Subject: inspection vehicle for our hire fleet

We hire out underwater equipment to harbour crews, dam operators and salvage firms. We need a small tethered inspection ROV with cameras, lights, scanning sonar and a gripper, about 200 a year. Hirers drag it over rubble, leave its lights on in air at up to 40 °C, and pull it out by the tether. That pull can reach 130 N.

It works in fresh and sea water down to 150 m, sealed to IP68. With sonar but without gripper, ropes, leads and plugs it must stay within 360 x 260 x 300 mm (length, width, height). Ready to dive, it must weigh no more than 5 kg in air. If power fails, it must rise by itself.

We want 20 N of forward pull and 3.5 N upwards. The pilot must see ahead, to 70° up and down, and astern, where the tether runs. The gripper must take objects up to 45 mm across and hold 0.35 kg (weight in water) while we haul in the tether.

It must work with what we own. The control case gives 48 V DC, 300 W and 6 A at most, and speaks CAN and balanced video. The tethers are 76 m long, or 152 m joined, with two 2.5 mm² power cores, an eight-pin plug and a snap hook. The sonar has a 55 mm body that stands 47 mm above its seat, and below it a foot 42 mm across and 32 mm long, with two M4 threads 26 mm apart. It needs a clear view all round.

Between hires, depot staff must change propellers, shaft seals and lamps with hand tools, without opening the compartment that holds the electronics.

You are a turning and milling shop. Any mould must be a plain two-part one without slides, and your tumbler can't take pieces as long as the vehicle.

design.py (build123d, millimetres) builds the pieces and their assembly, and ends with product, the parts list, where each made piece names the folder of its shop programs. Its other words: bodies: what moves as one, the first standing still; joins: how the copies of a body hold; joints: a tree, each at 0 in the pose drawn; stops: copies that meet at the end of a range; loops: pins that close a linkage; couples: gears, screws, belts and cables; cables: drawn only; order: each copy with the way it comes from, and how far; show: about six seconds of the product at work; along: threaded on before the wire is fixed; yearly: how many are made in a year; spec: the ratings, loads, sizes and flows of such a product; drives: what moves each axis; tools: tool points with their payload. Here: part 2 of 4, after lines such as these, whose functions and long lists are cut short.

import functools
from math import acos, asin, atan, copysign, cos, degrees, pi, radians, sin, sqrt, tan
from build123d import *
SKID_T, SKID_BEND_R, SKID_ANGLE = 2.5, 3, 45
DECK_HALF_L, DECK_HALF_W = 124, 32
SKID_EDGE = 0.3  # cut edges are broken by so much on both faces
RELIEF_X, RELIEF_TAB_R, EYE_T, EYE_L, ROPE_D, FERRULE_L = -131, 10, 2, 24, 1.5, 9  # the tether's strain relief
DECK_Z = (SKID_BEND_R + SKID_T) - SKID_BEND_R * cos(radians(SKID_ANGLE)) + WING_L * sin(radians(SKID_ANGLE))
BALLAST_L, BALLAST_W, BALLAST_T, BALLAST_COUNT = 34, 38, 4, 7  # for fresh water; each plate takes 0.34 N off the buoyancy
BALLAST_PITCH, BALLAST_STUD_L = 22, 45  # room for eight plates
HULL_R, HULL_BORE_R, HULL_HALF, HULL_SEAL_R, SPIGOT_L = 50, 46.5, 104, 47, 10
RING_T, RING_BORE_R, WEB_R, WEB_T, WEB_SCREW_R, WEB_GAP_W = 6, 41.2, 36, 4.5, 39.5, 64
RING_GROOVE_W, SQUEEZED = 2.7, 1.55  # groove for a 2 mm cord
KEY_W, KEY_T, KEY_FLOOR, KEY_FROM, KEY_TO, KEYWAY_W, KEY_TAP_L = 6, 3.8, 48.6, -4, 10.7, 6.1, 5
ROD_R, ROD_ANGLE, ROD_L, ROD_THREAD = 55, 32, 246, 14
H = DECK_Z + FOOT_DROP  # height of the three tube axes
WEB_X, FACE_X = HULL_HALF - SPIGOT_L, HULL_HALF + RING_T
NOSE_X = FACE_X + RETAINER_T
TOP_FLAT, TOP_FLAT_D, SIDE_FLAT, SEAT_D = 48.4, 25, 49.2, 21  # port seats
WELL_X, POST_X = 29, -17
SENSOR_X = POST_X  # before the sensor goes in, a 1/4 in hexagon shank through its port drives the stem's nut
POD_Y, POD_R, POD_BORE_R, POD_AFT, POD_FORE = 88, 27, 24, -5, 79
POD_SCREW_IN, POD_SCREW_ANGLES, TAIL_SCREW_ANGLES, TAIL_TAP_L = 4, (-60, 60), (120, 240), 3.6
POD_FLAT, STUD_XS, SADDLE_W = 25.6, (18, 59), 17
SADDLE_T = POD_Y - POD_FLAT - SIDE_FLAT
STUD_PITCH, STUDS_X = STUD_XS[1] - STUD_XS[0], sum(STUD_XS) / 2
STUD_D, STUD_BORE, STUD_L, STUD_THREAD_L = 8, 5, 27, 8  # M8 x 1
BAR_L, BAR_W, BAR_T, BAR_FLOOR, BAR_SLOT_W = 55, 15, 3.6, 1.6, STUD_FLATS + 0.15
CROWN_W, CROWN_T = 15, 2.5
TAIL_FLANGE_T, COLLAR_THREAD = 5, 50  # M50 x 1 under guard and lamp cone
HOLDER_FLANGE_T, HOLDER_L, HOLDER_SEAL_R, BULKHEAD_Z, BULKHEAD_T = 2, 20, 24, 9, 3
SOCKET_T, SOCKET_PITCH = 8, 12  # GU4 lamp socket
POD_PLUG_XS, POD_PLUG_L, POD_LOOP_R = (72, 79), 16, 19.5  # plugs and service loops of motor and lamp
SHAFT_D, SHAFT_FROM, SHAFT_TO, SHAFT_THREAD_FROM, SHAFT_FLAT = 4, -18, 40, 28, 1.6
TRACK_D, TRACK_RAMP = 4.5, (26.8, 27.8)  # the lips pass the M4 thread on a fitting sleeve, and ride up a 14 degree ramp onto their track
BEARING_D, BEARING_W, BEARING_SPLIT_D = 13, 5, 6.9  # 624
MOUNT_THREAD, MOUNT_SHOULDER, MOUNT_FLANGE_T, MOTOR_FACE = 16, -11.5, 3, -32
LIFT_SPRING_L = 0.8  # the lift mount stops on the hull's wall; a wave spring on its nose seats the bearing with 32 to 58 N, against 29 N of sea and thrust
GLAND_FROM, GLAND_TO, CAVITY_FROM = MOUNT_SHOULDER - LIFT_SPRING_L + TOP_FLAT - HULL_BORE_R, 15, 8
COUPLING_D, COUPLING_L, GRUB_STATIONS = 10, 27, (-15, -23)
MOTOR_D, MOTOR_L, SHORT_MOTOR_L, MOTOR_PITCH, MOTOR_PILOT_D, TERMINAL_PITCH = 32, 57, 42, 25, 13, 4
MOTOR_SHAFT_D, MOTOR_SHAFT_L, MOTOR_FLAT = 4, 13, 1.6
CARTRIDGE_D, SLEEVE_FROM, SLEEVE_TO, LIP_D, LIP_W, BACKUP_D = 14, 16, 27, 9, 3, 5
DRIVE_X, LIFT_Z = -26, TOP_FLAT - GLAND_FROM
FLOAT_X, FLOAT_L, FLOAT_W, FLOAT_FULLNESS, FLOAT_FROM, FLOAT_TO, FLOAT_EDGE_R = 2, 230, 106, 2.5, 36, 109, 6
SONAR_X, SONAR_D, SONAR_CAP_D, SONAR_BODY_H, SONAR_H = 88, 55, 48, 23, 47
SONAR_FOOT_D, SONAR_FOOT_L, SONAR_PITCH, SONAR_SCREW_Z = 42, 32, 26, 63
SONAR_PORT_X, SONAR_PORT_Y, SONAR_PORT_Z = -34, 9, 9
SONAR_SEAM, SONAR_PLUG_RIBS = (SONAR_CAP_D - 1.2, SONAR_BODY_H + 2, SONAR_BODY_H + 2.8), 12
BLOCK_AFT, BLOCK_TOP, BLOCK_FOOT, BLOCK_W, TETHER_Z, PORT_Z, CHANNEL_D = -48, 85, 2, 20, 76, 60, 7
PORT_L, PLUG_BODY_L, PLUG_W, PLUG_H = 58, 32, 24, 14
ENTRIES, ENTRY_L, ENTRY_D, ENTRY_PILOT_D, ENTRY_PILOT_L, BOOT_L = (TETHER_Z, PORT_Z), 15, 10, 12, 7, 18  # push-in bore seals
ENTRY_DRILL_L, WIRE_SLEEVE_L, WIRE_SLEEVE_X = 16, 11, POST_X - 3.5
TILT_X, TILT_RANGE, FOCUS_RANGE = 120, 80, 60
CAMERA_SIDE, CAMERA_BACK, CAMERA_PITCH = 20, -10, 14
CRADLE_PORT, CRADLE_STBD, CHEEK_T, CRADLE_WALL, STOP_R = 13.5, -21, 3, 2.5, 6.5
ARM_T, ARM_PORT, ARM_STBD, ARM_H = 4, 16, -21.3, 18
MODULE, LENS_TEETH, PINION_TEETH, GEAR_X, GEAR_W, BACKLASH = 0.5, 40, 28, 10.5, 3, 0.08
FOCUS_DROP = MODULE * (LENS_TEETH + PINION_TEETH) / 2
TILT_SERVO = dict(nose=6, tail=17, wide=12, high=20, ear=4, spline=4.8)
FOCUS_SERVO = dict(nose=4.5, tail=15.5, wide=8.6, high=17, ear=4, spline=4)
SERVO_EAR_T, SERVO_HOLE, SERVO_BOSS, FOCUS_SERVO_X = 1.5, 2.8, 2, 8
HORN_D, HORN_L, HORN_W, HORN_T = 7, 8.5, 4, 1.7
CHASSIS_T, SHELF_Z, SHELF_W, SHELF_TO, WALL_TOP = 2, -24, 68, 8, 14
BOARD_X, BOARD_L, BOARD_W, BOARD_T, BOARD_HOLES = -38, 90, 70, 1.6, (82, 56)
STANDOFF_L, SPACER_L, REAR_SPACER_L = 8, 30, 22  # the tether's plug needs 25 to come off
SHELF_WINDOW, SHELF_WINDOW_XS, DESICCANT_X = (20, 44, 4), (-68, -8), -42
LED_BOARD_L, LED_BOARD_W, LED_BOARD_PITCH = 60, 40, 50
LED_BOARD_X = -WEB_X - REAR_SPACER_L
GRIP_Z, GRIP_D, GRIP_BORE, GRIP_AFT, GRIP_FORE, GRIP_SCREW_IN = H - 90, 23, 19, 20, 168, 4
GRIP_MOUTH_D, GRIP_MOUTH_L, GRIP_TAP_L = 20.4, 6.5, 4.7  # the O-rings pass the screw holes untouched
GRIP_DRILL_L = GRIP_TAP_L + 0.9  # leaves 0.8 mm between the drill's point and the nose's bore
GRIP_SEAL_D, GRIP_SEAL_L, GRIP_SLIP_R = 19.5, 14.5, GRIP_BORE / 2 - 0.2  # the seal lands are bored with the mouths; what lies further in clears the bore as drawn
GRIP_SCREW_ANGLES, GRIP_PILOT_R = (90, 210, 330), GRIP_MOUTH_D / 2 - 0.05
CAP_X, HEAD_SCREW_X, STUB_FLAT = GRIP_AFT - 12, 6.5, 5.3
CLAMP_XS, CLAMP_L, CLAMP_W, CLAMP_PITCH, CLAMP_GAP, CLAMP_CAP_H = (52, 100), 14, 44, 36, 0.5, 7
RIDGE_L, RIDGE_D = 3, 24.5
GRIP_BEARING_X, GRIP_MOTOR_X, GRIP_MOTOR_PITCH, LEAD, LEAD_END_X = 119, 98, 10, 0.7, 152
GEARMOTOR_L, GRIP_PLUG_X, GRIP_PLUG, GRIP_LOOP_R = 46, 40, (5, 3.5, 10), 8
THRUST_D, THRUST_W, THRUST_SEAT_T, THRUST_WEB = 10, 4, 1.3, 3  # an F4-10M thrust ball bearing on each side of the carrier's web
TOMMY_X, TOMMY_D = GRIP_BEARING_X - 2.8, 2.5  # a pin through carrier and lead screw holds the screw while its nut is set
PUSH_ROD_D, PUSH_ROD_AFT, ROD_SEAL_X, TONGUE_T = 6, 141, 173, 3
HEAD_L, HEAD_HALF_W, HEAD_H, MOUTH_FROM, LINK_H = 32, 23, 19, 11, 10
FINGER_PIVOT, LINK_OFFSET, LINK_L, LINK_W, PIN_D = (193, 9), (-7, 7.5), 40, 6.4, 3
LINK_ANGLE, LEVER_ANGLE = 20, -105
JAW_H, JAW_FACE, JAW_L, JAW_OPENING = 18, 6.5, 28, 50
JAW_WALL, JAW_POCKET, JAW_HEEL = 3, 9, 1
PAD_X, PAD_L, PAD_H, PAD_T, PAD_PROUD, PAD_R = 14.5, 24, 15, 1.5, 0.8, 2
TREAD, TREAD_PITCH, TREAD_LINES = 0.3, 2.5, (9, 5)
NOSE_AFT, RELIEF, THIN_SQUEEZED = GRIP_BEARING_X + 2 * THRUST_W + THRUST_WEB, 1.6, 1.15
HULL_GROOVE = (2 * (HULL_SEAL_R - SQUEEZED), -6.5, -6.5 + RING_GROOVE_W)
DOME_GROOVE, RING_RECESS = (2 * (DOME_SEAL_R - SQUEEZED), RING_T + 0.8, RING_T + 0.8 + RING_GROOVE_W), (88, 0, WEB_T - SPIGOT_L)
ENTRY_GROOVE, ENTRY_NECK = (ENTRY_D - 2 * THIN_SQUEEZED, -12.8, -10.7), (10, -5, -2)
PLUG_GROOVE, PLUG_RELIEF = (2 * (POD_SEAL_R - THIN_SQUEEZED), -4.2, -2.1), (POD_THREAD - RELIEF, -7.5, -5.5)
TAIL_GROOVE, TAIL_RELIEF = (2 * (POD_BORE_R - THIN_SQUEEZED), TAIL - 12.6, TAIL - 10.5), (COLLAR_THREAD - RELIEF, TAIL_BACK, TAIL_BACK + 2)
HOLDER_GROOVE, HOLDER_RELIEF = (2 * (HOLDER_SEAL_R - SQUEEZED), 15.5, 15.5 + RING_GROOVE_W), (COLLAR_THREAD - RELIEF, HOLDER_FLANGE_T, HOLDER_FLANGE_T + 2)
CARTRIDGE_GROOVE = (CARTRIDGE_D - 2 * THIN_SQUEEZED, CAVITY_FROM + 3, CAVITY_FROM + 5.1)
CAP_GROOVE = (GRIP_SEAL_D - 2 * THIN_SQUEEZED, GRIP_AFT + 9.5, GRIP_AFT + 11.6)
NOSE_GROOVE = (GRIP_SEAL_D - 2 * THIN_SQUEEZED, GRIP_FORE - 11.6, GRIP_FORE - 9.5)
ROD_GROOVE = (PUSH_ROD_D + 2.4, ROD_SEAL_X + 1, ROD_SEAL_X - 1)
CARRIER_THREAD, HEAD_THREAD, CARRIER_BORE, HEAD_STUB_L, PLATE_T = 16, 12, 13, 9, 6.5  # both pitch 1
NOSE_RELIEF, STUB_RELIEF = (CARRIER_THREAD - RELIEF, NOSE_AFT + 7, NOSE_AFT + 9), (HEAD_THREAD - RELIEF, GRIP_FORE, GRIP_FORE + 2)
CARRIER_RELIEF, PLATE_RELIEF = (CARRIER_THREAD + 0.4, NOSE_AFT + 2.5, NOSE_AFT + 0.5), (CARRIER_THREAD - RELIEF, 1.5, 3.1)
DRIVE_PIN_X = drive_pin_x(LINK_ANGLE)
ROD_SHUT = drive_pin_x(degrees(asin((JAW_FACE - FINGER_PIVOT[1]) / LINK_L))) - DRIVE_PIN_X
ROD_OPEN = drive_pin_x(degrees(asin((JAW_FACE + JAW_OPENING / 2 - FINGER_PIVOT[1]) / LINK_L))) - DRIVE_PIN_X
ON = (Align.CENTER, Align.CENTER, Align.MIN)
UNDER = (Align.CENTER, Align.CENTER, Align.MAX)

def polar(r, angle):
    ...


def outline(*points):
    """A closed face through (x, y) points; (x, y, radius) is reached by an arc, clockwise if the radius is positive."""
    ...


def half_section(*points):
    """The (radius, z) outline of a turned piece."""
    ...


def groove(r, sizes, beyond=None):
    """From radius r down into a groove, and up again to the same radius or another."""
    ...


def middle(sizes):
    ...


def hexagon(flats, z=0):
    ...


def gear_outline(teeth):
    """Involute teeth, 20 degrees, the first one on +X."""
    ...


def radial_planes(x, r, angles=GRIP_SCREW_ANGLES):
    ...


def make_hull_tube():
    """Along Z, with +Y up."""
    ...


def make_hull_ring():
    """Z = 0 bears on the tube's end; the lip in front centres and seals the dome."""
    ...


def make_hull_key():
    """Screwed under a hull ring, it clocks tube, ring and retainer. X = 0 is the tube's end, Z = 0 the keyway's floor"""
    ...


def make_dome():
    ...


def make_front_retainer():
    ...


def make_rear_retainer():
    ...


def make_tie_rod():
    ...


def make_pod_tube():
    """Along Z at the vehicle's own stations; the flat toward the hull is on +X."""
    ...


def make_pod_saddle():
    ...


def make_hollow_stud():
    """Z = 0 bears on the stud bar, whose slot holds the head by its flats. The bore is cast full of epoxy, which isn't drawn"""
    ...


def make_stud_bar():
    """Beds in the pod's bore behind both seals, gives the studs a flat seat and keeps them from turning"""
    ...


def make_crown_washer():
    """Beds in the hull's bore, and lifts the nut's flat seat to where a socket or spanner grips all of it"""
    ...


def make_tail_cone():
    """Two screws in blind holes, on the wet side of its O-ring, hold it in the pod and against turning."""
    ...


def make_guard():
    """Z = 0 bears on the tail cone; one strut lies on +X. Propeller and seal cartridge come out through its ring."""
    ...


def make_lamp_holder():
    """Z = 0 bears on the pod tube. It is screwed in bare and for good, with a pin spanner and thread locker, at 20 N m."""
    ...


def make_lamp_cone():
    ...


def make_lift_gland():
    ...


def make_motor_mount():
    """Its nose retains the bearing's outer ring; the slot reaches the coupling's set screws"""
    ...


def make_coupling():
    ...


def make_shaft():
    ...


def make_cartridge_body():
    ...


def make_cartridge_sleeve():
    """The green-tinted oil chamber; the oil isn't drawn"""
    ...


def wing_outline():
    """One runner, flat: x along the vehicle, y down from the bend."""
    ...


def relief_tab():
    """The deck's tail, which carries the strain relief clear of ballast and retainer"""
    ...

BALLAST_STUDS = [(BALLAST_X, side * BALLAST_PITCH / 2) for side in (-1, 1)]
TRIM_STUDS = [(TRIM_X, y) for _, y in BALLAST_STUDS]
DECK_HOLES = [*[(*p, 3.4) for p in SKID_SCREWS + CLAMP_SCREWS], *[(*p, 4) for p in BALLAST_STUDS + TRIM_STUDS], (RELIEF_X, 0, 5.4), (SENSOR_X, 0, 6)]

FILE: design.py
def make_skid():
    """Z = 0 is the top of the deck."""
    outer, wing = SKID_BEND_R + SKID_T, wing_outline()
    bend = Axis((0, DECK_HALF_W, -outer), (-1, 0, 0))
    with BuildPart() as skid:
        Box(2 * DECK_HALF_L, DECK_HALF_W, SKID_T, align=(Align.CENTER, Align.MIN, Align.MAX))
        revolve(skid.faces().sort_by(Axis.Y)[-1], bend, SKID_ANGLE)
        extrude(wing.moved(Pos(0, DECK_HALF_W)).rotate(bend, SKID_ANGLE), SKID_T, dir=(0, *polar(1, -90 - SKID_ANGLE)))
        mirror(about=Plane.XZ)
        extrude(relief_tab(), SKID_T, dir=(0, 0, -1))
        corners_and_bends = [edge for edge in skid.edges() if round(edge.length, 3) in (SKID_T, 2 * DECK_HALF_L)]
        chamfer(skid.edges() - corners_and_bends, SKID_EDGE)
        for x, y, d in DECK_HOLES:  # their rims stay square, for the clinched studs and nut
            with Locations((x, y)):
                Cylinder(d / 2, 3 * SKID_T, mode=Mode.SUBTRACT)
    return skid.part


def make_ballast_plate():
    """Powder coated, so that it makes no galvanic cell with the skid"""
    with BuildPart() as plate:
        with BuildSketch():
            RectangleRounded(BALLAST_L, BALLAST_W, 3)
            with GridLocations(0, BALLAST_PITCH, 1, 2):
                Circle(2.4, mode=Mode.SUBTRACT)
        extrude(amount=BALLAST_T)
    return plate.part


# ======== Camera and chassis
def servo_holes(servo):
    return servo["nose"] + SERVO_HOLE, -servo["tail"] - SERVO_HOLE


def make_camera_base():
    """A fork on the front ring's web, about the tilt axis"""
    back, servo = WEB_X - TILT_X, TILT_SERVO
    with BuildPart() as base:
        with BuildSketch(Plane.YZ.offset(back)):
            RectangleRounded(2 * WEB_SCREW_R + 9, ARM_H, 5)
            with GridLocations(2 * WEB_SCREW_R, 0, 2, 1):
                Circle(1.7, mode=Mode.SUBTRACT)
        extrude(amount=-ARM_T)
        with BuildSketch(Plane.XZ.offset(-ARM_PORT)) as arm:
            with Locations((back, 0)):
                Rectangle(servo["nose"] + 6 - back, ARM_H, align=(Align.MIN, Align.CENTER))
            fillet(arm.vertices().group_by(Axis.X)[-1], 4)
            with Locations(((servo["nose"] - servo["tail"]) / 2, 0)):
                Rectangle(servo["nose"] + servo["tail"] + 0.5, servo["wide"] + 0.5, mode=Mode.SUBTRACT)
            with Locations(*[(x, 0) for x in servo_holes(servo)]):
                Circle(0.85, mode=Mode.SUBTRACT)
        extrude(amount=-ARM_T)
        with BuildSketch(Plane.XZ.offset(-ARM_STBD)):
            Rectangle(-back, ARM_H, align=(Align.MAX, Align.CENTER))
            Circle(ARM_H / 2)
            with Locations((0, 0), (-STOP_R, 0)):
                Circle(PIN_D / 2 - 0.025, mode=Mode.SUBTRACT)
        extrude(amount=ARM_T + 1)
    return base.part


def make_camera_cradle():
    back, servo, half = CAMERA_BACK - CRADLE_WALL, FOCUS_SERVO, CAMERA_SIDE / 2 + 0.3
    shelf = FOCUS_SERVO_X - servo["ear"] - SERVO_EAR_T
    with BuildPart() as cradle:
        with BuildSketch(Plane.XZ.offset(-CRADLE_PORT)) as side:
            with Locations((back, half)):
                Rectangle(6 - back, 2 * half + 2, align=(Align.MIN, Align.MAX))
            fillet(side.vertices().group_by(Axis.X)[-1].sort_by(Axis.Y)[-1], 6)
        extrude(amount=CRADLE_PORT - CRADLE_STBD)
        with Locations((CAMERA_BACK, CRADLE_STBD + CHEEK_T, -half)):
            Box(30, CRADLE_PORT - CRADLE_STBD - 2 * CHEEK_T, 30, align=Align.MIN, mode=Mode.SUBTRACT)
        with BuildSketch(Plane.YZ.offset(shelf)):  # posts for the focus servo
            with Locations(*[(y, -FOCUS_DROP) for y in servo_holes(servo)]):
                with Locations((0, 1)):
                    Rectangle(5.1, 9)
                Circle(0.85, mode=Mode.SUBTRACT)
        extrude(amount=-5)
        with BuildSketch(Plane.YZ.offset(back)):  # camera screws and lead
            with GridLocations(CAMERA_PITCH, 0, 2, 1):
                Circle(1.2)
            Circle(2.5)
        extrude(amount=CRADLE_WALL, mode=Mode.SUBTRACT)
        with BuildSketch(Plane.XZ.offset(-CRADLE_PORT)):  # the servo's horn is bedded here in epoxy
            Circle(HORN_D / 2 + 0.3)
            with Locations((-HORN_L / 2, 0)):
                SlotCenterToCenter(HORN_L, HORN_W + 0.6)
        extrude(amount=HORN_T, mode=Mode.SUBTRACT)
        with BuildSketch(Plane.XZ.offset(-CRADLE_STBD)):  # pivot, and the slot whose ends are the hard stops
            Circle(PIN_D / 2 + 0.05)
            SlotArc(Edge.make_three_point_arc(polar(STOP_R, 180 - TILT_RANGE), (-STOP_R, 0), polar(STOP_R, 180 + TILT_RANGE)), PIN_D + 0.6)
        extrude(amount=-CHEEK_T, mode=Mode.SUBTRACT)
    return cradle.part


def make_lens_gear():
    with BuildPart() as gear:
        extrude(gear_outline(LENS_TEETH), GEAR_W)
        Cylinder(6.96, GEAR_W, align=ON, mode=Mode.SUBTRACT)
    return gear.part


def make_focus_pinion():
    """The servo's serrations bite into the bore, and a screw holds it on"""
    with BuildPart() as gear:
        extrude(gear_outline(PINION_TEETH), GEAR_W)
        Cylinder(FOCUS_SERVO["spline"] / 2 - 0.025, GEAR_W, align=ON, mode=Mode.SUBTRACT)
    return gear.part


WALL_HOLES = [*[(side * y, 0, 3.4) for side in (-1, 1) for y in (WEB_SCREW_R, LED_BOARD_PITCH / 2)], (0, 0, 20)]
BOARD_POSTS = [(BOARD_X + i * BOARD_HOLES[0] / 2, j * BOARD_HOLES[1] / 2) for i in (-1, 1) for j in (-1, 1)]


def chassis_wall():
    """The upright part, flat, about the hull axis."""
    foot, ear = SHELF_Z + CHASSIS_T, WEB_SCREW_R + 5
    half = [(SHELF_W / 2, foot), (SHELF_W / 2, foot + 8), (ear, -5), (ear, 5), (SHELF_W / 2, WALL_TOP)]
    with BuildSketch() as wall:
        add(outline(*half, *[(-y, z) for y, z in reversed(half)]))
        for y, z, d in WALL_HOLES:
            with Locations((y, z)):
                Circle(d / 2, mode=Mode.SUBTRACT)
    return wall.sketch


def make_chassis():
    """Carries the boards, and slides out with the rear ring; about the hull's centre"""
    start, wall = 2 * CHASSIS_T - WEB_X, chassis_wall()
    with BuildPart() as chassis:
        with Locations((start, 0, SHELF_Z)):
            Box(SHELF_TO - start, SHELF_W, CHASSIS_T, align=(Align.MIN, Align.CENTER, Align.MAX))
        revolve(chassis.faces().sort_by(Axis.X)[0], Axis((start, 0, SHELF_Z + CHASSIS_T), (0, 1, 0)), 90)
        extrude(Plane.YZ.offset(-WEB_X) * wall, CHASSIS_T, dir=(1, 0, 0))
        with Locations(*[(x, y, SHELF_Z) for x, y in BOARD_POSTS]):
            Cylinder(2.1, 3 * CHASSIS_T, mode=Mode.SUBTRACT)
        with BuildSketch(Plane.XY.offset(SHELF_Z)):
            with Locations(*[(x, 0) for x in SHELF_WINDOW_XS]):
                RectangleRounded(*SHELF_WINDOW)
        extrude(amount=-CHASSIS_T, mode=Mode.SUBTRACT)
    return chassis.part


def stack_board():
    with BuildPart() as board:
        with BuildSketch():
            Rectangle(BOARD_L, BOARD_W)
            with GridLocations(*BOARD_HOLES, 2, 2):
                Circle(1.6, mode=Mode.SUBTRACT)
        extrude(amount=BOARD_T)
    return board.part


def make_power_board():
    return stack_board()


def make_processor_board():
    return stack_board()


def make_led_board():
    with BuildPart() as board:
        with BuildSketch():
            Rectangle(LED_BOARD_L, LED_BOARD_W)
            for pitch, d in ((LED_BOARD_PITCH, 3.2), (CAMERA_PITCH, 2.2)):
                with GridLocations(pitch, 0, 2, 1):
                    Circle(d / 2, mode=Mode.SUBTRACT)
            Circle(2.15, mode=Mode.SUBTRACT)
        extrude(amount=BOARD_T)
    return board.part


# ======== Gripper: turned pieces lie along Z at the vehicle's own stations, with +Y up
def make_gripper_tube():
    r, bore, ridge = GRIP_D / 2, GRIP_BORE / 2, CLAMP_XS[0] - CLAMP_L / 2
    mouth = [(bore, GRIP_SEAL_L + 0.5), (GRIP_SEAL_D / 2, GRIP_SEAL_L), (GRIP_SEAL_D / 2, GRIP_MOUTH_L + 1.8),
             (GRIP_MOUTH_D / 2, GRIP_MOUTH_L), (GRIP_MOUTH_D / 2, 0.5), (GRIP_MOUTH_D / 2 + 0.3, 0), (r, 0)]
    with BuildPart() as tube:
        revolve(half_section(*[(q, GRIP_AFT + z) for q, z in mouth], *groove(r, (RIDGE_D, ridge - RIDGE_L, ridge)), *[(q, GRIP_FORE - z) for q, z in reversed(mouth)]), Axis.Z)
        with Locations(*radial_planes(GRIP_AFT + GRIP_SCREW_IN, r), *radial_planes(GRIP_FORE - GRIP_SCREW_IN, r)):
            Cylinder(1.6, 8, mode=Mode.SUBTRACT)
    return tube.part


def make_gripper_cap():
    """Takes the lead's M8 x 1 penetrator and its O-ring"""
    r, pilot, spigot, x, seat = GRIP_D / 2, GRIP_PILOT_R, GRIP_SEAL_D / 2 - 0.05, GRIP_AFT, CAP_X + SQUEEZED
    with BuildPart() as cap:
        revolve(half_section((6.6, CAP_X), (8.5, CAP_X), (r, x - 4), (r, x), (pilot, x), (pilot, x + GRIP_MOUTH_L - 0.2), (spigot, x + GRIP_MOUTH_L + 0.8),
                             *groove(spigot, CAP_GROOVE), (spigot, x + 13), (spigot - 0.5, x + 14),
                             (2, x + 14), (2, x + 1), (3.5, x + 1), (3.5, x - 1), (4, x - 1), (4, seat), (6.6, seat)), Axis.Z)
        with Locations(*radial_planes(x + GRIP_SCREW_IN, GRIP_PILOT_R)):
            Cylinder(1.5, 2 * GRIP_TAP_L, mode=Mode.SUBTRACT)
            Cylinder(1.25, 2 * GRIP_DRILL_L, mode=Mode.SUBTRACT)
    return cap.part


def make_gripper_nose():
    """Guides and seals the push rod, and carries the head in front and the drive behind"""
    spigot, x, aft, bore = GRIP_SEAL_D / 2 - 0.05, GRIP_FORE, NOSE_AFT, PUSH_ROD_D / 2
    thread, stub, fore = CARRIER_THREAD / 2, HEAD_THREAD / 2, GRIP_FORE + HEAD_STUB_L
    with BuildPart() as nose:
        revolve(half_section((5, aft + 2.5), (thread - 0.7, aft + 2.5), (thread, aft + 3.2), *groove(thread, NOSE_RELIEF, GRIP_SLIP_R),
                             (GRIP_SLIP_R, x - GRIP_SEAL_L), (spigot, x - GRIP_SEAL_L + 1.5), *groove(spigot, NOSE_GROOVE), (spigot, x - GRIP_MOUTH_L - 0.8), (GRIP_PILOT_R, x - GRIP_MOUTH_L + 0.2),
                             *groove(GRIP_PILOT_R, STUB_RELIEF, stub), (stub, fore - 0.7), (stub - 0.7, fore),
                             (bore, fore), *groove(bore, ROD_GROOVE), (bore, aft + 6), (5, aft + 6)), Axis.Z)
        with Locations(*radial_planes(x - GRIP_SCREW_IN, GRIP_PILOT_R)):
            Cylinder(1.5, 2 * GRIP_TAP_L, mode=Mode.SUBTRACT)
            Cylinder(1.25, 2 * GRIP_DRILL_L, mode=Mode.SUBTRACT)
        with Locations((STUB_FLAT + 1, 0, x + HEAD_SCREW_X)):  # flat for the head's set screw
            Box(2, HEAD_THREAD, 4, mode=Mode.SUBTRACT)
    return nose.part


def make_gripper_carrier():
    r, aft, web, seat = GRIP_SLIP_R, GRIP_MOTOR_X, GRIP_BEARING_X + THRUST_W, THRUST_D / 2 + 0.02
    fore, thread, rims = NOSE_RELIEF[2], CARRIER_THREAD / 2, (web + THRUST_WEB + THRUST_SEAT_T, web - THRUST_SEAT_T)
    with BuildPart() as carrier:
        revolve(half_section((thread, aft + PLATE_RELIEF[1]), (r, aft + PLATE_RELIEF[1]), (r, fore), (thread, fore), *groove(thread, CARRIER_RELIEF, CARRIER_BORE / 2),
                             (CARRIER_BORE / 2, rims[0]), (seat, rims[0]), *groove(seat, (5, web + THRUST_WEB, web)), (seat, rims[1]),
                             (thread - 0.5, rims[1]), (thread - 0.5, aft + PLATE_T + 2), (thread, aft + PLATE_T + 2)).rotate(Axis.Z, 90), Axis.Z)
        with Locations(Plane((0, 0, TOMMY_X), z_dir=(1, 0, 0))):
            Cylinder(TOMMY_D / 2 + 0.25, GRIP_BORE, mode=Mode.SUBTRACT)
    return carrier.part


def make_gripper_motor_plate():
    """Z = 0 bears on the gearmotor"""
    r, thread = GRIP_SLIP_R, CARRIER_THREAD / 2
    with BuildPart() as plate:
        revolve(half_section((3, 0), (r - 0.3, 0), (r, 0.3), *groove(r, PLATE_RELIEF, thread), (thread, PLATE_T - 0.6), (thread - 0.6, PLATE_T), (3, PLATE_T)), Axis.Z)
        with GridLocations(0, GRIP_MOTOR_PITCH, 1, 2):
            Cylinder(1.1, 20, mode=Mode.SUBTRACT)
    return plate.part


def make_lead_screw():  # M4 x 0.7
    aft, seat = GRIP_MOTOR_X + 9, GRIP_BEARING_X
    with BuildPart() as screw:
        revolve(half_section((0, aft + 6.5), (1.51, aft + 6.5), (1.51, aft), (4.2, aft), (4.5, aft + 0.3), (4.5, seat - 0.3), (4.2, seat), (2, seat),
                             (2, LEAD_END_X - 0.5), (1.5, LEAD_END_X), (0, LEAD_END_X)).rotate(Axis.Z, 180), Axis.Z)
        with Locations(Plane((0, 0, aft + 3), z_dir=(1, 0, 0))):
            Cylinder(1.5, 6, align=ON, mode=Mode.SUBTRACT)
        with Locations(Plane((0, 0, TOMMY_X), z_dir=(1, 0, 0))):
            Cylinder(TOMMY_D / 2, 10, mode=Mode.SUBTRACT)
    return screw.part


def make_push_rod():
    r, aft, fore = PUSH_ROD_D / 2 - 0.025, PUSH_ROD_AFT, DRIVE_PIN_X + 3.5
    with BuildPart() as rod:
        revolve(half_section((0, aft + 18.5), (1.65, aft + 18.5), (1.65, aft + 16.5), (2, aft + 16.5), (2, aft), (r - 0.3, aft), (r, aft + 0.8), (r, fore - 0.5), (r - 0.5, fore), (0, fore)), Axis.Z)
        with Locations((0, 0, fore)), GridLocations(0, TONGUE_T + 4, 1, 2):
            Box(8, 4, 21, mode=Mode.SUBTRACT)
        with Locations(Plane((0, 0, DRIVE_PIN_X), z_dir=(0, 1, 0))):
            Cylinder(PIN_D / 2 - 0.015, 8, mode=Mode.SUBTRACT)
    return rod.part


HEAD_PINS = [(FINGER_PIVOT[0] + k * LINK_OFFSET[0], side * (FINGER_PIVOT[1] + k * LINK_OFFSET[1])) for k in (0, 1) for side in (-1, 1)]


def make_gripper_head():
    """X = 0 bears on the tube."""
    half = [(0, GRIP_D / 2), (19, HEAD_HALF_W), (HEAD_L, 10)]
    with BuildPart() as head:
        with BuildSketch() as plan:
            add(outline(*[(x, -y) for x, y in half], *reversed(half)))
            fillet([v for v in plan.vertices() if v.X > 1], 4)
            with Locations(*[(x - GRIP_FORE, y) for x, y in HEAD_PINS]):
                Circle(PIN_D / 2 - 0.025, mode=Mode.SUBTRACT)
            with Locations((DRIVE_PIN_X + (ROD_OPEN + ROD_SHUT - 0.5) / 2 - GRIP_FORE, 0)):  # guides the drive pin, and stops it when open
                SlotCenterToCenter(ROD_OPEN - ROD_SHUT + 0.3, PIN_D + 0.2, mode=Mode.SUBTRACT)
        extrude(amount=HEAD_H / 2, both=True)
        with Locations((MOUTH_FROM, 0, 0)):
            Box(HEAD_L, 3 * HEAD_HALF_W, LINK_H + 0.3, align=(Align.MIN, Align.CENTER, Align.CENTER), mode=Mode.SUBTRACT)
        with BuildSketch(Plane.XY.offset(HEAD_H / 2), Plane.XY.offset(-HEAD_H / 2)):
            with Locations((HEAD_L / 2 + 6, 0)):
                RectangleRounded(HEAD_L, 10, 2)
        extrude(amount=1.5, both=True, mode=Mode.SUBTRACT)
        with Locations(Plane.YZ):
            Cylinder(HEAD_THREAD / 2, MOUTH_FROM - 0.5, align=ON, mode=Mode.SUBTRACT)
            Cylinder(5.5, MOUTH_FROM + 1.5, align=ON, mode=Mode.SUBTRACT)
        with Locations(Plane((HEAD_SCREW_X, 0, 0), z_dir=(0, 1, 0))):
            Cylinder(1.5, HEAD_HALF_W, align=ON, mode=Mode.SUBTRACT)
    return head.part


def make_finger():
    """The driven inner link; its forked lever takes the drive pin above or below the rod's tongue."""
    with BuildPart() as finger:
        with BuildSketch():
            with Locations((LINK_L / 2, 0)):
                SlotCenterToCenter(LINK_L, LINK_W)
            add(outline((8, -3), (14, -6), (LINK_L - 12, -6), (LINK_L - 5, -3)))
        extrude(amount=LINK_H / 2, both=True)
        with BuildSketch(Plane.XY.offset(-LINK_H / 2).rotated((0, 0, LEVER_ANGLE))):
            add(outline((0, -3), (4, -4), (11.3, -4), (11.3, 4), (0, 4)))
            with Locations((12.8, 0)):
                SlotCenterToCenter(8, PIN_D + 0.1, mode=Mode.SUBTRACT)
        extrude(amount=(LINK_H - TONGUE_T) / 2 - 0.2)
        with Locations((0, 0), (LINK_L, 0)):
            Cylinder(PIN_D / 2 + 0.025, LINK_H, mode=Mode.SUBTRACT)
    return finger.part


def make_link():
    with BuildPart() as link:
        with BuildSketch():
            with Locations((LINK_L / 2, 0)):
                SlotCenterToCenter(LINK_L, LINK_W)
            with Locations((0, 0), (LINK_L, 0)):
                Circle(PIN_D / 2 + 0.025, mode=Mode.SUBTRACT)
        extrude(amount=LINK_H / 2, both=True)
    return link.part


def make_jaw():
    """About the finger's pin; the pad's recess is toward -Y."""
    face = PAD_PROUD - JAW_FACE
    with BuildPart() as jaw:
        with BuildSketch() as plan:
            add(outline((-2, face), (JAW_L, face), (JAW_L, face + 2.6), (-9, 14), (-12.5, 8)))
            fillet(plan.vertices(), 1)
            with Locations((0, 0), LINK_OFFSET):
                Circle(PIN_D / 2 - 0.025, mode=Mode.SUBTRACT)
        extrude(amount=JAW_H / 2, both=True)
        with Locations((JAW_HEEL, 0)):
            Box(30, 40, LINK_H + 0.3, align=(Align.MAX, Align.CENTER, Align.CENTER), mode=Mode.SUBTRACT)
        with BuildSketch(Plane.XZ.offset(JAW_FACE - JAW_WALL)):
            RectangleRounded(2 * JAW_POCKET, LINK_H + 0.3, 2.6)
        extrude(amount=-20, mode=Mode.SUBTRACT)
        with BuildSketch(Plane.XZ.offset(JAW_FACE)):
            with Locations((PAD_X, 0)):
                RectangleRounded(PAD_L + 0.3, PAD_H + 0.3, PAD_R)
        extrude(amount=-PAD_T, mode=Mode.SUBTRACT)
    return jaw.part


def make_jaw_pad():
    """Rubber, bonded in the jaw's recess, which takes the shear; its tread drains the water film."""
    with BuildPart() as pad:
        with BuildSketch():
            RectangleRounded(PAD_L, PAD_H, PAD_R)
        extrude(amount=PAD_T)
        with BuildSketch(Plane.XY.offset(PAD_T)):
            with GridLocations(TREAD_PITCH, 0, TREAD_LINES[0], 1):
                Rectangle(TREAD, PAD_H)
            with GridLocations(0, TREAD_PITCH, 1, TREAD_LINES[1]):
                Rectangle(PAD_L, TREAD)
        extrude(amount=-TREAD, mode=Mode.SUBTRACT)
    return pad.part


def make_clamp_block():
    """About the gripper's axis, +Y up to the deck"""
    top = DECK_Z - SKID_T - GRIP_Z
    with BuildPart() as block:
        with BuildSketch():
            with Locations((0, CLAMP_GAP)):
                Rectangle(CLAMP_W, top - CLAMP_GAP, align=(Align.CENTER, Align.MIN))
            Circle(GRIP_D / 2, mode=Mode.SUBTRACT)
        extrude(amount=CLAMP_L / 2, both=True)
        with Locations(Plane((0, top, 0), (1, 0, 0), (0, -1, 0)), Plane((0, CLAMP_GAP, 0), (1, 0, 0), (0, 1, 0))), GridLocations(CLAMP_PITCH, 0, 2, 1):
            Cylinder(1.5, 11, align=ON, mode=Mode.SUBTRACT)
            Cylinder(1.25, 13, align=ON, mode=Mode.SUBTRACT)
    return block.part


def make_clamp_cap():
    with BuildPart() as cap:
        with BuildSketch():
            Circle(GRIP_D / 2 + 3)
            with Locations((0, -CLAMP_GAP)):
                Rectangle(CLAMP_W, CLAMP_CAP_H - CLAMP_GAP, align=(Align.CENTER, Align.MAX))
                Rectangle(CLAMP_W, CLAMP_W, align=(Align.CENTER, Align.MIN), mode=Mode.SUBTRACT)
            Circle(GRIP_D / 2, mode=Mode.SUBTRACT)
        extrude(amount=CLAMP_L / 2, both=True)
        with Locations(Plane.XZ), GridLocations(CLAMP_PITCH, 0, 2, 1):
            Cylinder(1.7, CLAMP_CAP_H, align=ON, mode=Mode.SUBTRACT)
    return cap.part


# ======== Standard parts
PAN_HEADS = {2: (4, 1.6), 2.2: (4.2, 1.8), 3: (5.6, 2.4), 4: (8, 3.1), 5: (9.5, 3.7)}


def pan_screw(d, length):
    """ISO 7045, or the tapping screw of size 2.2."""
    (head, high), point = PAN_HEADS[d], (0.9, 1.76) if d == 2.2 else (0.12 * d, 0.12 * d)
    with BuildPart() as screw:
        revolve(half_section((0, -length), (d / 2 - point[0], -length), (d / 2, point[1] - length), (d / 2, 0), (head / 2, 0), (head / 2, 0.45 * high),
                             (0.29 * head, high, -0.7 * high), (0, high)), Axis.Z)
        with Locations((0, 0, high)):
            for turn in (0, 90):
                Box(0.5 * head, 0.2 * d, high, rotation=(0, 0, turn), mode=Mode.SUBTRACT)
    return screw.part


def cap_screw(d, length, head):
    with BuildPart() as screw:
        Cylinder(d / 2, length, align=UNDER)
        Cylinder(head / 2, d, align=ON)
        extrude(hexagon(0.75 * d, d), -0.55 * d, mode=Mode.SUBTRACT)
    return screw.part


def make_set_screw(length=3):
    with BuildPart() as screw:
        Cylinder(1.5, length, align=UNDER)
        chamfer(screw.edges().sort_by(Axis.Z)[0], 0.35)
        extrude(hexagon(1.5), -0.4 * length, mode=Mode.SUBTRACT)
    return screw.part


def nut(d, flats, high, collar=0.0):
    """A hexagon nut; collar is the height of a nylon insert."""
    corner, cut = flats / sqrt(3) + 0.01, 0.062 * flats
    with BuildPart() as part:
        revolve(half_section((d / 2, 0), (flats / 2 - 0.02, 0), (corner, cut), (corner, high - cut), (flats / 2 - 0.02, high), (d / 2, high)), Axis.Z)
        extrude(hexagon(flats), high, mode=Mode.INTERSECT)
        if collar:
            revolve(half_section((d / 2, high), (0.47 * flats, high), (0.4 * flats, high + collar), (d / 2, high + collar)), Axis.Z)
    return part.part


def make_cap_nut():
    body = nut(4, 7, 3.2)
    with BuildPart() as part:
        add(body)
        revolve(half_section((2, 3.2), (3.3, 3.2), (3.3, 4.8), (0, 8, -3.3), (0, 4.8), (2, 4.8)), Axis.Z)
    return part.part


def ring(bore, outside, high):
    """Washers, bearing rings, inserts and standoffs."""
    with BuildPart() as part:
        Cylinder(outside / 2, abs(high), align=ON if high > 0 else UNDER)
        Cylinder(bore / 2, 2 * abs(high), mode=Mode.SUBTRACT)
    return part.part


def o_ring(bore, cord):
    with BuildPart() as part:
        Torus((bore + cord) / 2, cord / 2)
    return part.part


def dowel(length):
    with BuildPart() as pin:
        Cylinder(PIN_D / 2, length, align=ON)
        chamfer(pin.edges().filter_by(GeomType.CIRCLE), 0.3)
    return pin.part


def grooved_pin(length):
    """Three grooves raise ridges at the Z = 0 end, which bite into plastics; the ridges aren't drawn"""
    plain = dowel(length)
    with BuildPart() as pin:
        add(plain)
        with PolarLocations(PIN_D / 2, 3, 30):
            Box(0.4, 0.4, 4, rotation=(0, 0, 45), align=ON, mode=Mode.SUBTRACT)
    return pin.part


def make_circlip():
    with BuildPart() as clip:
        Cylinder(3.5, 0.6, align=ON)
        Cylinder(1.6, 0.6, align=ON, mode=Mode.SUBTRACT)
        Box(4, 2.7, 2, align=(Align.MIN, Align.CENTER, Align.CENTER), mode=Mode.SUBTRACT)
    return clip.part


def make_bearing_spring():
    """At its fitted height; the waves aren't drawn"""
    return ring(9.5, BEARING_D - 0.2, LIFT_SPRING_L)


def clinch_stud(length):
    with BuildPart() as stud:
        Cylinder(2, length, align=ON)
        chamfer(stud.edges().sort_by(Axis.Z)[-1], 0.48)
    return stud.part


def make_clinch_nut():
    with BuildPart() as clinch:
        revolve(half_section((2, -0.9), (2.7, -0.9), (2.7, 0), (3.95, 0), (3.95, 2), (2, 2)), Axis.Z)
    return clinch.part


def make_spacer(length=SPACER_L):
    """Hexagon spacer, M3 stud below and M3 hole above."""
    with BuildPart() as spacer:
        extrude(hexagon(5.5), length)
        Cylinder(1.5, 6, align=UNDER)
        with Locations((0, 0, length)):
            Cylinder(1.5, 8, align=UNDER, mode=Mode.SUBTRACT)
    return spacer.part


def make_lip_seal():
    """Its spring lies in the open side, toward +Z. Both of a cartridge face the sea, each with a wall behind its heel."""
    lip, rim = TRACK_D / 2, LIP_D / 2 + 0.05
    with BuildPart() as seal:
        revolve(half_section((BACKUP_D / 2, 0), (rim, 0), (rim, LIP_W), (3.8, LIP_W), (3.8, 1), (3, 1), (3, LIP_W - 0.2), (lip + 0.2, LIP_W - 0.2), (lip, 2.3), (lip, 1.7)), Axis.Z)
    return seal.part


# ======== Bought units
def motor_case(length):
    """Z = 0 is the face"""
    r, bore = MOTOR_D / 2, MOTOR_SHAFT_D / 2 + 0.03
    with BuildPart() as case:
        revolve(half_section((bore, 4), (MOTOR_PILOT_D / 2, 4), (MOTOR_PILOT_D / 2, 0), (r - 1, 0), (r, -1), (r, 1 - length), (r - 1, -length), (bore, -length),
                             (bore, 5 - length), (10.5, 5 - length), (10.5, -6), (bore, -6)), Axis.Z)
        with GridLocations(0, MOTOR_PITCH, 1, 2):
            Cylinder(1.5, 5, align=UNDER, mode=Mode.SUBTRACT)
        with Locations((0, 0, -length)), GridLocations(0, TERMINAL_PITCH, 1, 2):  # terminals
            Box(2.8, 0.8, 3, align=UNDER)
    return case.part


def motor_rotor(length):
    r = MOTOR_SHAFT_D / 2
    with BuildPart() as rotor:
        revolve(half_section((0, MOTOR_SHAFT_L), (r, MOTOR_SHAFT_L), (r, -6.1), (10, -6.1), (10, 14 - length), (4, 14 - length), (4, 5.1 - length), (r, 5.1 - length),
                             (r, -length), (0, -length)).rotate(Axis.Z, 180), Axis.Z)
        with Locations((MOTOR_FLAT + 1, 0, MOTOR_SHAFT_L)):
            Box(2, 4, 15, mode=Mode.SUBTRACT)
    return rotor.part


def make_gearmotor():
    with BuildPart() as case:
        revolve(half_section((0, -6), (1.53, -6), (1.53, 1.5), (2.98, 1.5), (2.98, 0), (8, 0), (8, -19), (7.7, -19), (7.7, -GEARMOTOR_L), (0, -GEARMOTOR_L)), Axis.Z)
        with GridLocations(0, GRIP_MOTOR_PITCH, 1, 2):
            Cylinder(1, 4.5, align=UNDER, mode=Mode.SUBTRACT)
    return case.part

def make_gearmotor_shaft():
    with BuildPart() as shaft:
        with Locations((0, 0, -5.95)):
            Cylinder(1.5, 20, align=ON)
        with Locations((2, 0, 14)):
            Box(2, 4, 16, mode=Mode.SUBTRACT)
    return shaft.part


def servo_case(servo):
    """Z = 0 is the top of the case, under the output"""
    long, centre = servo["nose"] + servo["tail"], (servo["nose"] - servo["tail"]) / 2
    with BuildPart() as case:
        with Locations((centre, 0, 0)):
            Box(long, servo["wide"], servo["high"], align=UNDER)
        with Locations((centre, 0, -servo["ear"])):
            Box(long + 10, servo["wide"], SERVO_EAR_T, align=UNDER)
        Cylinder(servo["wide"] / 2 - 0.5, SERVO_BOSS, align=ON)
        Cylinder(servo["spline"] / 2 + 0.04, 8, mode=Mode.SUBTRACT)
        with Locations((0, 0, -2)):  # room for the last gear
            Cylinder(3.5, 1.6, mode=Mode.SUBTRACT)
        with Locations(*[(x, 0, -servo["ear"]) for x in servo_holes(servo)]):
            Cylinder(1.15, 6, mode=Mode.SUBTRACT)
    return case.part


def servo_output(servo, horn):
    """With the horn that comes with it, or with its bare spline and M2 hole"""
    seat = SERVO_BOSS + 0.5
    with BuildPart() as output:
        with Locations((0, 0, seat)):
            Cylinder(servo["spline"] / 2, seat + 3.95, align=UNDER)
        with Locations((0, 0, -2)):
            Cylinder(3.3, 1.5)
        if horn:
            with BuildSketch(Plane.XY.offset(seat)):
                Circle(HORN_D / 2)
                with Locations((-HORN_L / 2, 0)):
                    SlotCenterToCenter(HORN_L, HORN_W)
            extrude(amount=HORN_T)
        else:
            with Locations((0, 0, seat)):
                Cylinder(servo["spline"] / 2 + 0.7, 0.4, align=UNDER)
                Cylinder(servo["spline"] / 2, GEAR_W - 0.2, align=ON)
            Cylinder(1, seat + GEAR_W, align=ON, mode=Mode.SUBTRACT)
    return output.part


def make_camera():
    """Z = 0 is its back; M12 x 0.5 lens mount."""
    with BuildPart() as camera:
        Box(CAMERA_SIDE, CAMERA_SIDE, 12, align=ON)
        fillet(camera.edges().filter_by(Axis.Z), 2)
        Cylinder(7.5, 18, align=ON)
        with Locations((0, 0, 11)):
            Cylinder(6, 7, align=ON, mode=Mode.SUBTRACT)
        with GridLocations(CAMERA_PITCH, 0, 2, 1):
            Cylinder(1, 5.5, align=ON, mode=Mode.SUBTRACT)
    return camera.part


def make_lens():
    """The gear is pressed over the barrel's knurl up to the rim"""
    rim = GEAR_X + GEAR_W - CAMERA_BACK
    with BuildPart() as lens:
        revolve(half_section((0, 12.5), (6, 12.5), (6, 20), (7, 20), *groove(7, (15, rim, rim + 1.5)), (7, 30.5), (6.5, 31), (5.5, 31), (5, 29.5), (0, 30.7, -11)), Axis.Z)
    return lens.part


def make_rear_camera():
    with BuildPart() as camera:
        Box(CAMERA_SIDE, CAMERA_SIDE, 10, align=ON)
        fillet(camera.edges().filter_by(Axis.Z), 2)
        Cylinder(7, 22, align=ON)
        with GridLocations(CAMERA_PITCH, 0, 2, 1):
            Cylinder(1, 5.5, align=ON, mode=Mode.SUBTRACT)
    return camera.part


def make_lamp():
    """MR11 reflector lamp with GU4 pins."""
    with BuildPart() as lamp:
        Box(5, 10, 9, align=ON)
        revolve(half_section((0, 8), (6, 8), (16.5, 28, -32), (17.5, 28), (17.5, 30), (0, 30)), Axis.Z)
        with GridLocations(0, 4, 1, 2):
            Cylinder(0.5, 6, align=UNDER)
    return lamp.part


def make_lamp_socket():
    with BuildPart() as socket:
        Cylinder(8.5, SOCKET_T, align=ON)
        with GridLocations(SOCKET_PITCH, 0, 2, 1):
            Cylinder(1.15, SOCKET_T, align=ON, mode=Mode.SUBTRACT)
        with Locations((0, 0, SOCKET_T)), GridLocations(0, 4, 1, 2):
            Cylinder(0.5, 6.5, align=UNDER, mode=Mode.SUBTRACT)
    return socket.part


def make_pressure_sensor():
    """3/4 in hexagon, M8 x 1 stem"""
    with BuildPart() as sensor:
        extrude(hexagon(19), 5)
        Cylinder(6.6, SQUEEZED, align=ON, mode=Mode.SUBTRACT)
        with Locations((0, 0, 2)):
            Cylinder(STUD_D / 2, 13, align=UNDER)
        with Locations((0, 0, 5)):
            Cylinder(1.5, 4, mode=Mode.SUBTRACT)
    return sensor.part


def make_desiccant():
    with BuildPart() as pack:
        Box(40, 25, 8, align=UNDER)
        fillet(pack.edges(), 2.5)
    return pack.part


def make_jaw_capacitor():
    """Five cells side by side in a sleeve; they open the jaws when the supply fails"""
    with BuildPart() as pack:
        Box(41, 22, 8.5, align=ON)
        fillet(pack.edges().filter_by(Axis.Z), 2)
    return pack.part


def make_sonar():
    """Z = 0 is the top of the float; the connector block points aft."""
    r, cap, foot = SONAR_D / 2, SONAR_CAP_D / 2, SONAR_FOOT_D / 2
    with BuildPart() as sonar:
        revolve(half_section((0, -SONAR_FOOT_L), (foot, -SONAR_FOOT_L), (foot, 0.5), (r - 2, 0.5), (r, 2.5, -2), (r, SONAR_BODY_H - 1), (cap + 1, SONAR_BODY_H + 2, -6),
                             *groove(cap, SONAR_SEAM)[1:], (cap, SONAR_H - 4), (cap - 2.5, SONAR_H - 1.2, -3), (0, SONAR_H + 0.5, -140)), Axis.Z)
        with BuildSketch(Plane.XY.offset(1.5)) as block:
            add(outline((SONAR_PORT_X, -16), (-11, -25), (-11, 25), (SONAR_PORT_X, 16)))
            fillet(block.vertices().group_by(Axis.X)[0], 2)
        extrude(amount=13)
        with Locations((0, 0, SONAR_BODY_H + 2)):  # oil-filled head
            Cylinder(cap - 3, 17, align=ON, mode=Mode.SUBTRACT)
            Cylinder(2.55, 10, align=UNDER, mode=Mode.SUBTRACT)
            Cylinder(1.5, SONAR_BODY_H + 4 - SONAR_PORT_Z, align=UNDER, mode=Mode.SUBTRACT)
        with Locations(Plane((0, 0, SONAR_PORT_Z), z_dir=(SONAR_PORT_X + 6, SONAR_PORT_Y, 0))):  # its wires' way to the socket
            Cylinder(1, 31, align=ON, mode=Mode.SUBTRACT)
        with Locations(Plane((SONAR_PORT_X, 0, SONAR_PORT_Z), (0, 1, 0), (1, 0, 0))), GridLocations(2 * SONAR_PORT_Y, 0, 2, 1):
            Cylinder(3, 6, align=ON, mode=Mode.SUBTRACT)
        with Locations((0, 0, -SONAR_FOOT_L)), GridLocations(0, SONAR_PITCH, 1, 2):
            Cylinder(2, 8, align=ON, mode=Mode.SUBTRACT)
    return sonar.part


def make_sonar_transducer():
    with BuildPart() as head:
        Cylinder(2.5, 19.9)
        with Locations((0, 0, 2)):
            Box(8, 36, 13, align=ON)
    return head.part


def make_sonar_plug():
    with BuildPart() as plug:
        revolve(half_section((0, -6), (3, -6), (3, 0), (5, 0), (5, 10), (4, 11), (4, 18), (2.3, 38), (0, 38)), Axis.Z)
        with Locations((0, 0, 5)), PolarLocations(5, SONAR_PLUG_RIBS, 15):
            Box(1, 1, 7, mode=Mode.SUBTRACT)
    return plug.part


def flat_connector(length, pins, sockets):
    with BuildPart() as body:
        with BuildSketch():
            RectangleRounded(PLUG_W, PLUG_H, 3)
        extrude(amount=length)
        chamfer(body.edges().filter_by(Plane.XY), 0.6)
        if pins:
            Box(16, 6, 10, align=UNDER)
        if sockets:
            with Locations((0, 0, length)):
                Box(16, 6, 10, align=UNDER, mode=Mode.SUBTRACT)
    return body.part


def entry_spigot():
    """From its tip to its shoulder: O-ring groove, and the neck that the set screws enter"""
    seal, pilot = ENTRY_D / 2 - 0.03, ENTRY_PILOT_D / 2 - 0.05
    return [(0, -ENTRY_L), (seal - 0.4, -ENTRY_L), (seal, 0.7 - ENTRY_L), *groove(seal, ENTRY_GROOVE), (seal, 0.3 - ENTRY_PILOT_L), (pilot - 0.4, 0.3 - ENTRY_PILOT_L),
            (pilot, 0.7 - ENTRY_PILOT_L), *groove(pilot, ENTRY_NECK), (pilot, 0)]


def make_tether_penetrator():
    """Flange and bend relief, moulded onto the lead; Z = 0 bears on the block"""
    with BuildPart() as body:
        revolve(half_section(*entry_spigot(), (8, 0), (8, 3), (7, 3), (7, 6), (4.6, BOOT_L), (0, BOOT_L)), Axis.Z)
    return body.part


def make_accessory_port():
    body = flat_connector(PORT_L, False, True)
    with BuildPart() as port:
        add(body)
        revolve(half_section(*entry_spigot(), (0, 0)), Axis.Z)
    return port.part


def wire_plug(wide, high, long):
    """A latched plug in its keyed socket, drawn as one"""
    with BuildPart() as plug:
        Box(wide, high, long)
        chamfer(plug.edges().filter_by(Axis.Z).group_by(Axis.Y)[-1], 0.8)
    return plug.part


def make_strain_relief_eye():
    """Swaged onto the rope, which leaves toward -X"""
    with BuildPart() as eye:
        with BuildSketch():
            Circle(5.5)
            Rectangle(13, 5, align=(Align.MAX, Align.CENTER))
            Circle(2.15, mode=Mode.SUBTRACT)
        extrude(amount=EYE_T)
        with Locations(Plane((-EYE_L, 0, EYE_T / 2), z_dir=(1, 0, 0))):
            Cylinder(1.8, 12.5, align=ON)
    return eye.part


def make_strain_relief_ferrule():
    with BuildPart() as ferrule:
        with BuildSketch():
            SlotOverall(5.5, 3.5)
        extrude(amount=FERRULE_L)
    return ferrule.part


def make_gripper_plug():
    grip = 26
    body = flat_connector(grip, True, False)
    with BuildPart() as plug:
        add(body)
        with BuildSketch(Plane.XY.offset(grip)):
            RectangleRounded(PLUG_W - 6, PLUG_H - 2, 3)
        with BuildSketch(Plane.XY.offset(PLUG_BODY_L)):
            RectangleRounded(9, 9, 4)
        loft()
        with Locations((0, 0, 3)), GridLocations(PLUG_W, 4.5, 2, 2):  # finger ribs
            Box(1.6, 1.5, grip, align=ON, mode=Mode.SUBTRACT)
    return plug.part


def make_tether_plug():
    """Round eight-pin wet plug in its open locking sleeve; Z = 0 is where the lead enters."""
    with BuildPart() as plug:
        revolve(half_section((0, 0), (5, 0), (5.5, 6), (5.5, 16), (8, 16), (8, 6), (9.5, 6), (10, 6.5), (10, 35), (9, 36), (7.5, 36), (7.5, 39), (0, 39)), Axis.Z)
        with Locations((0, 0, 39)), PolarLocations(5, 8):
            Cylinder(1, 9, align=ON)
    return plug.part


def penetrator(thread, length, flats, cable):
    """Threaded body and bend relief, moulded onto its lead; Z = 0 is the sealing face."""
    with BuildPart() as body:
        revolve(half_section((0, -length), (thread / 2, -length), (thread / 2, 1), (flats / 2 - 0.5, 1), (flats / 2 - 0.5, 6), (cable / 2 + 0.6, BOOT_L), (0, BOOT_L)), Axis.Z)
        extrude(hexagon(flats), 3.5)
    return body.part


# ======== Places
def at(point, z_dir=(0, 0, 1), x_dir=None):
    return Plane(point, x_dir or ((1, 0, 0) if not z_dir[0] else (0, z_dir[0], 0)), z_dir).location


FORE, AFT, UP, DOWN = (1, 0, 0), (-1, 0, 0), (0, 0, 1), (0, 0, -1)
FLIP = Rot(180, 0, 0)
SIDES = (-1, 1)  # starboard, port
CENTRE = Pos(0, 0, H)
ENDS = [at((0, 0, H), FORE), at((0, 0, H), AFT)]
RODS = [(side * polar(ROD_R, ROD_ANGLE)[0], H + side * polar(ROD_R, ROD_ANGLE)[1]) for side in SIDES]
PODS = [at((0, side * POD_Y, H), FORE, (0, -side, 0)) for side in SIDES]
STUDS = [at((x, side * POD_Y, H), (0, -side, 0)) for side in SIDES for x in STUD_XS]  # from a pod's axis toward the hull
HULL_NUTS = [*[stud * Pos(0, 0, POD_Y - HULL_BORE_R) for stud in STUDS], at((SENSOR_X, 0, H - HULL_BORE_R))]
SENSOR = at((SENSOR_X, 0, H - SIDE_FLAT), DOWN)
DRIVES = [*[at((DRIVE_X, side * POD_Y, H), AFT, (0, side, 0)) for side in SIDES], at((WELL_X, 0, H + LIFT_Z))]
MOUNTS = [*DRIVES[:2], DRIVES[2] * Pos(0, 0, -LIFT_SPRING_L)]
LAMPS = [pod * Pos(0, 0, POD_FORE) for pod in PODS]
POD_PLUGS = [Pos(x, side * (POD_Y - POD_LOOP_R / 2), H) for side in SIDES for x in POD_PLUG_XS]
KEYS = [at((end * HULL_HALF, 0, H - KEY_FLOOR), DOWN, (end, 0, 0)) for end in (1, -1)]
TILT = Pos(TILT_X, 0, H)
LENS = TILT * at((0, 0, 0), FORE)
TILT_DRIVE = TILT * at((0, ARM_PORT, 0), (0, -1, 0))
FOCUS_DRIVE = TILT * at((FOCUS_SERVO_X, 0, -FOCUS_DROP), FORE)
LED_BOARD = at((LED_BOARD_X, 0, H), AFT)
SONAR = Pos(SONAR_X, 0, H + FLOAT_TO)
TETHER, PORT = [at((BLOCK_AFT, 0, H + z), AFT) for z in ENTRIES]
GRIP = at((0, 0, GRIP_Z), FORE)
THRUSTS = [GRIP * Pos(0, 0, GRIP_BEARING_X + THRUST_W) * FLIP, GRIP * Pos(0, 0, NOSE_AFT - THRUST_W)]  # from the web outward
HANDS = [Pos(0, 0, GRIP_Z) * FLIP, Pos(0, 0, GRIP_Z)]
JAW_PIVOT = tuple(p + q for p, q in zip(FINGER_PIVOT, polar(LINK_L, LINK_ANGLE)))
JAW_PINS = [(JAW_PIVOT[0] + k * LINK_OFFSET[0], side * (JAW_PIVOT[1] + k * LINK_OFFSET[1])) for side in SIDES for k in (0, 1)]
UNDER_DECK = DECK_Z - SKID_T
BALLAST_NUTS = [*[at((x, y, UNDER_DECK - BALLAST_COUNT * BALLAST_T), DOWN) for x, y in BALLAST_STUDS], *[at((x, y, UNDER_DECK), DOWN) for x, y in TRIM_STUDS]]
TETHER_PLUG = Plane((-163, -133, H - 58.5), z_dir=(0.36, -0.14, -0.92))
SLEEVE_STOP = Plane((-171, -125, H - 32), z_dir=(0.23, -0.38, -0.9))
FERRULE = Plane((-190, 25, UNDER_DECK - 14), (1, 1, 0), (-2, 2, -1))


def along(places, *stations):
    return [place * Pos(0, 0, s) for place in places for s in stations]


if __name__ == "__main__":
    hull_ring, dome, tie_rod, cap_nut = make_hull_ring(), make_dome(), make_tie_rod(), make_cap_nut()
    pod_tube, pod_saddle, hollow_stud, crown_washer = make_pod_tube(), make_pod_saddle(), make_hollow_stud(), make_crown_washer()
    tail_cone, guard, lamp_holder, lamp_cone, lamp, lamp_socket = make_tail_cone(), make_guard(), make_lamp_holder(), make_lamp_cone(), make_lamp(), make_lamp_socket()
    motor_mount, coupling, shaft, circlip, set_screw = make_motor_mount(), make_coupling(), make_shaft(), make_circlip(), make_set_screw()
    cartridge_body, cartridge_sleeve, lip_seal = make_cartridge_body(), make_cartridge_sleeve(), make_lip_seal()
    pod_motor, pod_rotor, spacer, sonar_plug, ballast_plate = motor_case(MOTOR_L), motor_rotor(MOTOR_L), make_spacer(), make_sonar_plug(), make_ballast_plate()
    clamp_block, clamp_cap, finger, link, jaw = make_clamp_block(), make_clamp_cap(), make_finger(), make_link(), make_jaw()
    inner_ring, outer_ring = ring(SHAFT_D, BEARING_SPLIT_D, BEARING_W), ring(BEARING_SPLIT_D + 0.1, BEARING_D, BEARING_W)
    lock_nut, link_pin, wire_sleeve = nut(4, 7, 3.2, 1.8), grooved_pin(18), ring(CHANNEL_D - 1, CHANNEL_D + 0.5, WIRE_SLEEVE_L)
    port_seal, thin_nut, m3x5, m3x6, m3x8, m4_washer = o_ring(8, 2), nut(4, 7, 2), pan_screw(3, 5), pan_screw(3, 6), pan_screw(3, 8), ring(4.3, 9, 0.8)

    assembly = Compound(children=[
        ENDS[0] * make_hull_tube(),  # Hull tube-1
        *[p * hull_ring for p in along(ENDS, HULL_HALF)],  # Hull ring
        *[p * o_ring(90, 2) for p in along(ENDS, HULL_HALF + middle(HULL_GROOVE))],  # Hull O-ring
        *[p * o_ring(84, 2) for p in along(ENDS, HULL_HALF + middle(DOME_GROOVE))],  # Dome O-ring
        *[p * make_hull_key() for p in KEYS],  # Hull key
        *[p * Pos(RING_T / 2, 0, KEY_T) * m3x8 for p in KEYS],  # Key screw
        *[p * dome for p in along(ENDS, FACE_X)],  # Dome
        ENDS[0] * Pos(0, 0, FACE_X) * make_front_retainer(),  # Front retainer-1
        ENDS[1] * Pos(0, 0, FACE_X) * make_rear_retainer(),  # Rear retainer-1
        *[at((NOSE_X + 4, y, z), AFT) * tie_rod for y, z in RODS],  # Tie rod
        *[at((x, y, z), way) * cap_nut for x, way in ((NOSE_X, FORE), (-NOSE_X - 2, AFT)) for y, z in RODS],  # Cap nut
        *[at((-NOSE_X, y, z), AFT) * thin_nut for y, z in RODS],  # Jam nut

        *[p * pod_tube for p in PODS],  # Pod tube
        *[at((STUDS_X, side * SIDE_FLAT, H), (0, side, 0)) * pod_saddle for side in SIDES],  # Pod saddle
        *[at((STUDS_X, side * (POD_Y - POD_BORE_R), H), (0, side, 0)) * make_stud_bar() for side in SIDES],  # Stud bar
        *[p * hollow_stud for p in along(STUDS, POD_BORE_R - BAR_FLOOR)],  # Hollow stud
        *[p * port_seal for p in along(STUDS, POD_FLAT + SQUEEZED / 2, POD_FLAT + SADDLE_T - SQUEEZED / 2) + along([SENSOR], SQUEEZED / 2)],  # Port O-ring
        *[p * crown_washer for p in HULL_NUTS],  # Crown washer
        *[p * nut(STUD_D, 13, 4) for p in along(HULL_NUTS, CROWN_T)],  # Stud nut
        SENSOR * make_pressure_sensor(),  # Pressure sensor-1
        *[p * tail_cone for p in DRIVES[:2]],  # Tail cone
        *[p * guard for p in along(DRIVES[:2], DRIVE_X - POD_AFT + TAIL_FLANGE_T)],  # Guard
        *[p * o_ring(45, 1.5) for p in along(DRIVES[:2], middle(TAIL_GROOVE))],  # Tail O-ring
        *[pod * p.location * m3x5 for pod in PODS for p in radial_planes(POD_AFT + POD_SCREW_IN, POD_R, POD_SCREW_ANGLES)],  # Pod screw
        *[p * wire_plug(6, 4.5, POD_PLUG_L) for p in POD_PLUGS],  # Pod plug
        *[p * o_ring(46, 1.5) for p in along(LAMPS, middle(PLUG_GROOVE))],  # Pod O-ring
        *[p * lamp_holder for p in LAMPS],  # Lamp holder
        *[p * lamp_socket for p in along(LAMPS, BULKHEAD_Z)],  # Lamp socket
        *[p * Pos(side * SOCKET_PITCH / 2, 0) * pan_screw(2, 12) for p in along(LAMPS, BULKHEAD_Z + SOCKET_T) for side in SIDES],  # Socket screw
        *[p * lamp for p in along(LAMPS, BULKHEAD_Z + SOCKET_T)],  # Lamp
        *[p * o_ring(44, 2) for p in along(LAMPS, middle(HOLDER_GROOVE))],  # Lamp O-ring
        *[p * lamp_cone for p in along(LAMPS, HOLDER_FLANGE_T)],  # Lamp cone

        DRIVES[2] * make_lift_gland(),  # Lift gland-1
        DRIVES[2] * Pos(0, 0, GLAND_FROM + 0.575) * o_ring(19, 1.5),  # Gland O-ring-1
        *[p * motor_mount for p in MOUNTS],  # Motor mount
        *[p * pod_motor for p in along(DRIVES[:2], MOTOR_FACE)],  # Pod motor
        *[p * pod_rotor for p in along(DRIVES[:2], MOTOR_FACE)],  # Pod rotor
        MOUNTS[2] * Pos(0, 0, MOTOR_FACE) * motor_case(SHORT_MOTOR_L),  # Lift motor-1
        MOUNTS[2] * Pos(0, 0, MOTOR_FACE) * motor_rotor(SHORT_MOTOR_L),  # Lift rotor-1
        *[p * Pos(0, side * MOTOR_PITCH / 2) * m3x6 for p in along(MOUNTS, MOTOR_FACE + MOUNT_FLANGE_T) for side in SIDES],  # Motor screw
        *[p * coupling for p in DRIVES],  # Coupling
        *[p * at((flat + 3, 0, s), FORE) * set_screw for p in DRIVES for flat, s in zip((SHAFT_FLAT, MOTOR_FLAT), GRUB_STATIONS)],  # Set screw
        *[p * shaft for p in DRIVES],  # Shaft
        *[p * inner_ring for p in DRIVES],  # Bearing inner
        *[p * outer_ring for p in DRIVES],  # Bearing outer
        MOUNTS[2] * make_bearing_spring(),  # Bearing spring-1
        *[p * circlip for p in along(DRIVES, BEARING_W)],  # Circlip
        *[p * cartridge_body for p in DRIVES],  # Cartridge body
        *[p * cartridge_sleeve for p in DRIVES],  # Cartridge sleeve
        *[p * o_ring(11.5, 1.5) for p in along(DRIVES, middle(CARTRIDGE_GROOVE))],  # Cartridge O-ring
        *[p * lip_seal for p in along(DRIVES, CAVITY_FROM, SLEEVE_TO - LIP_W)],  # Lip seal
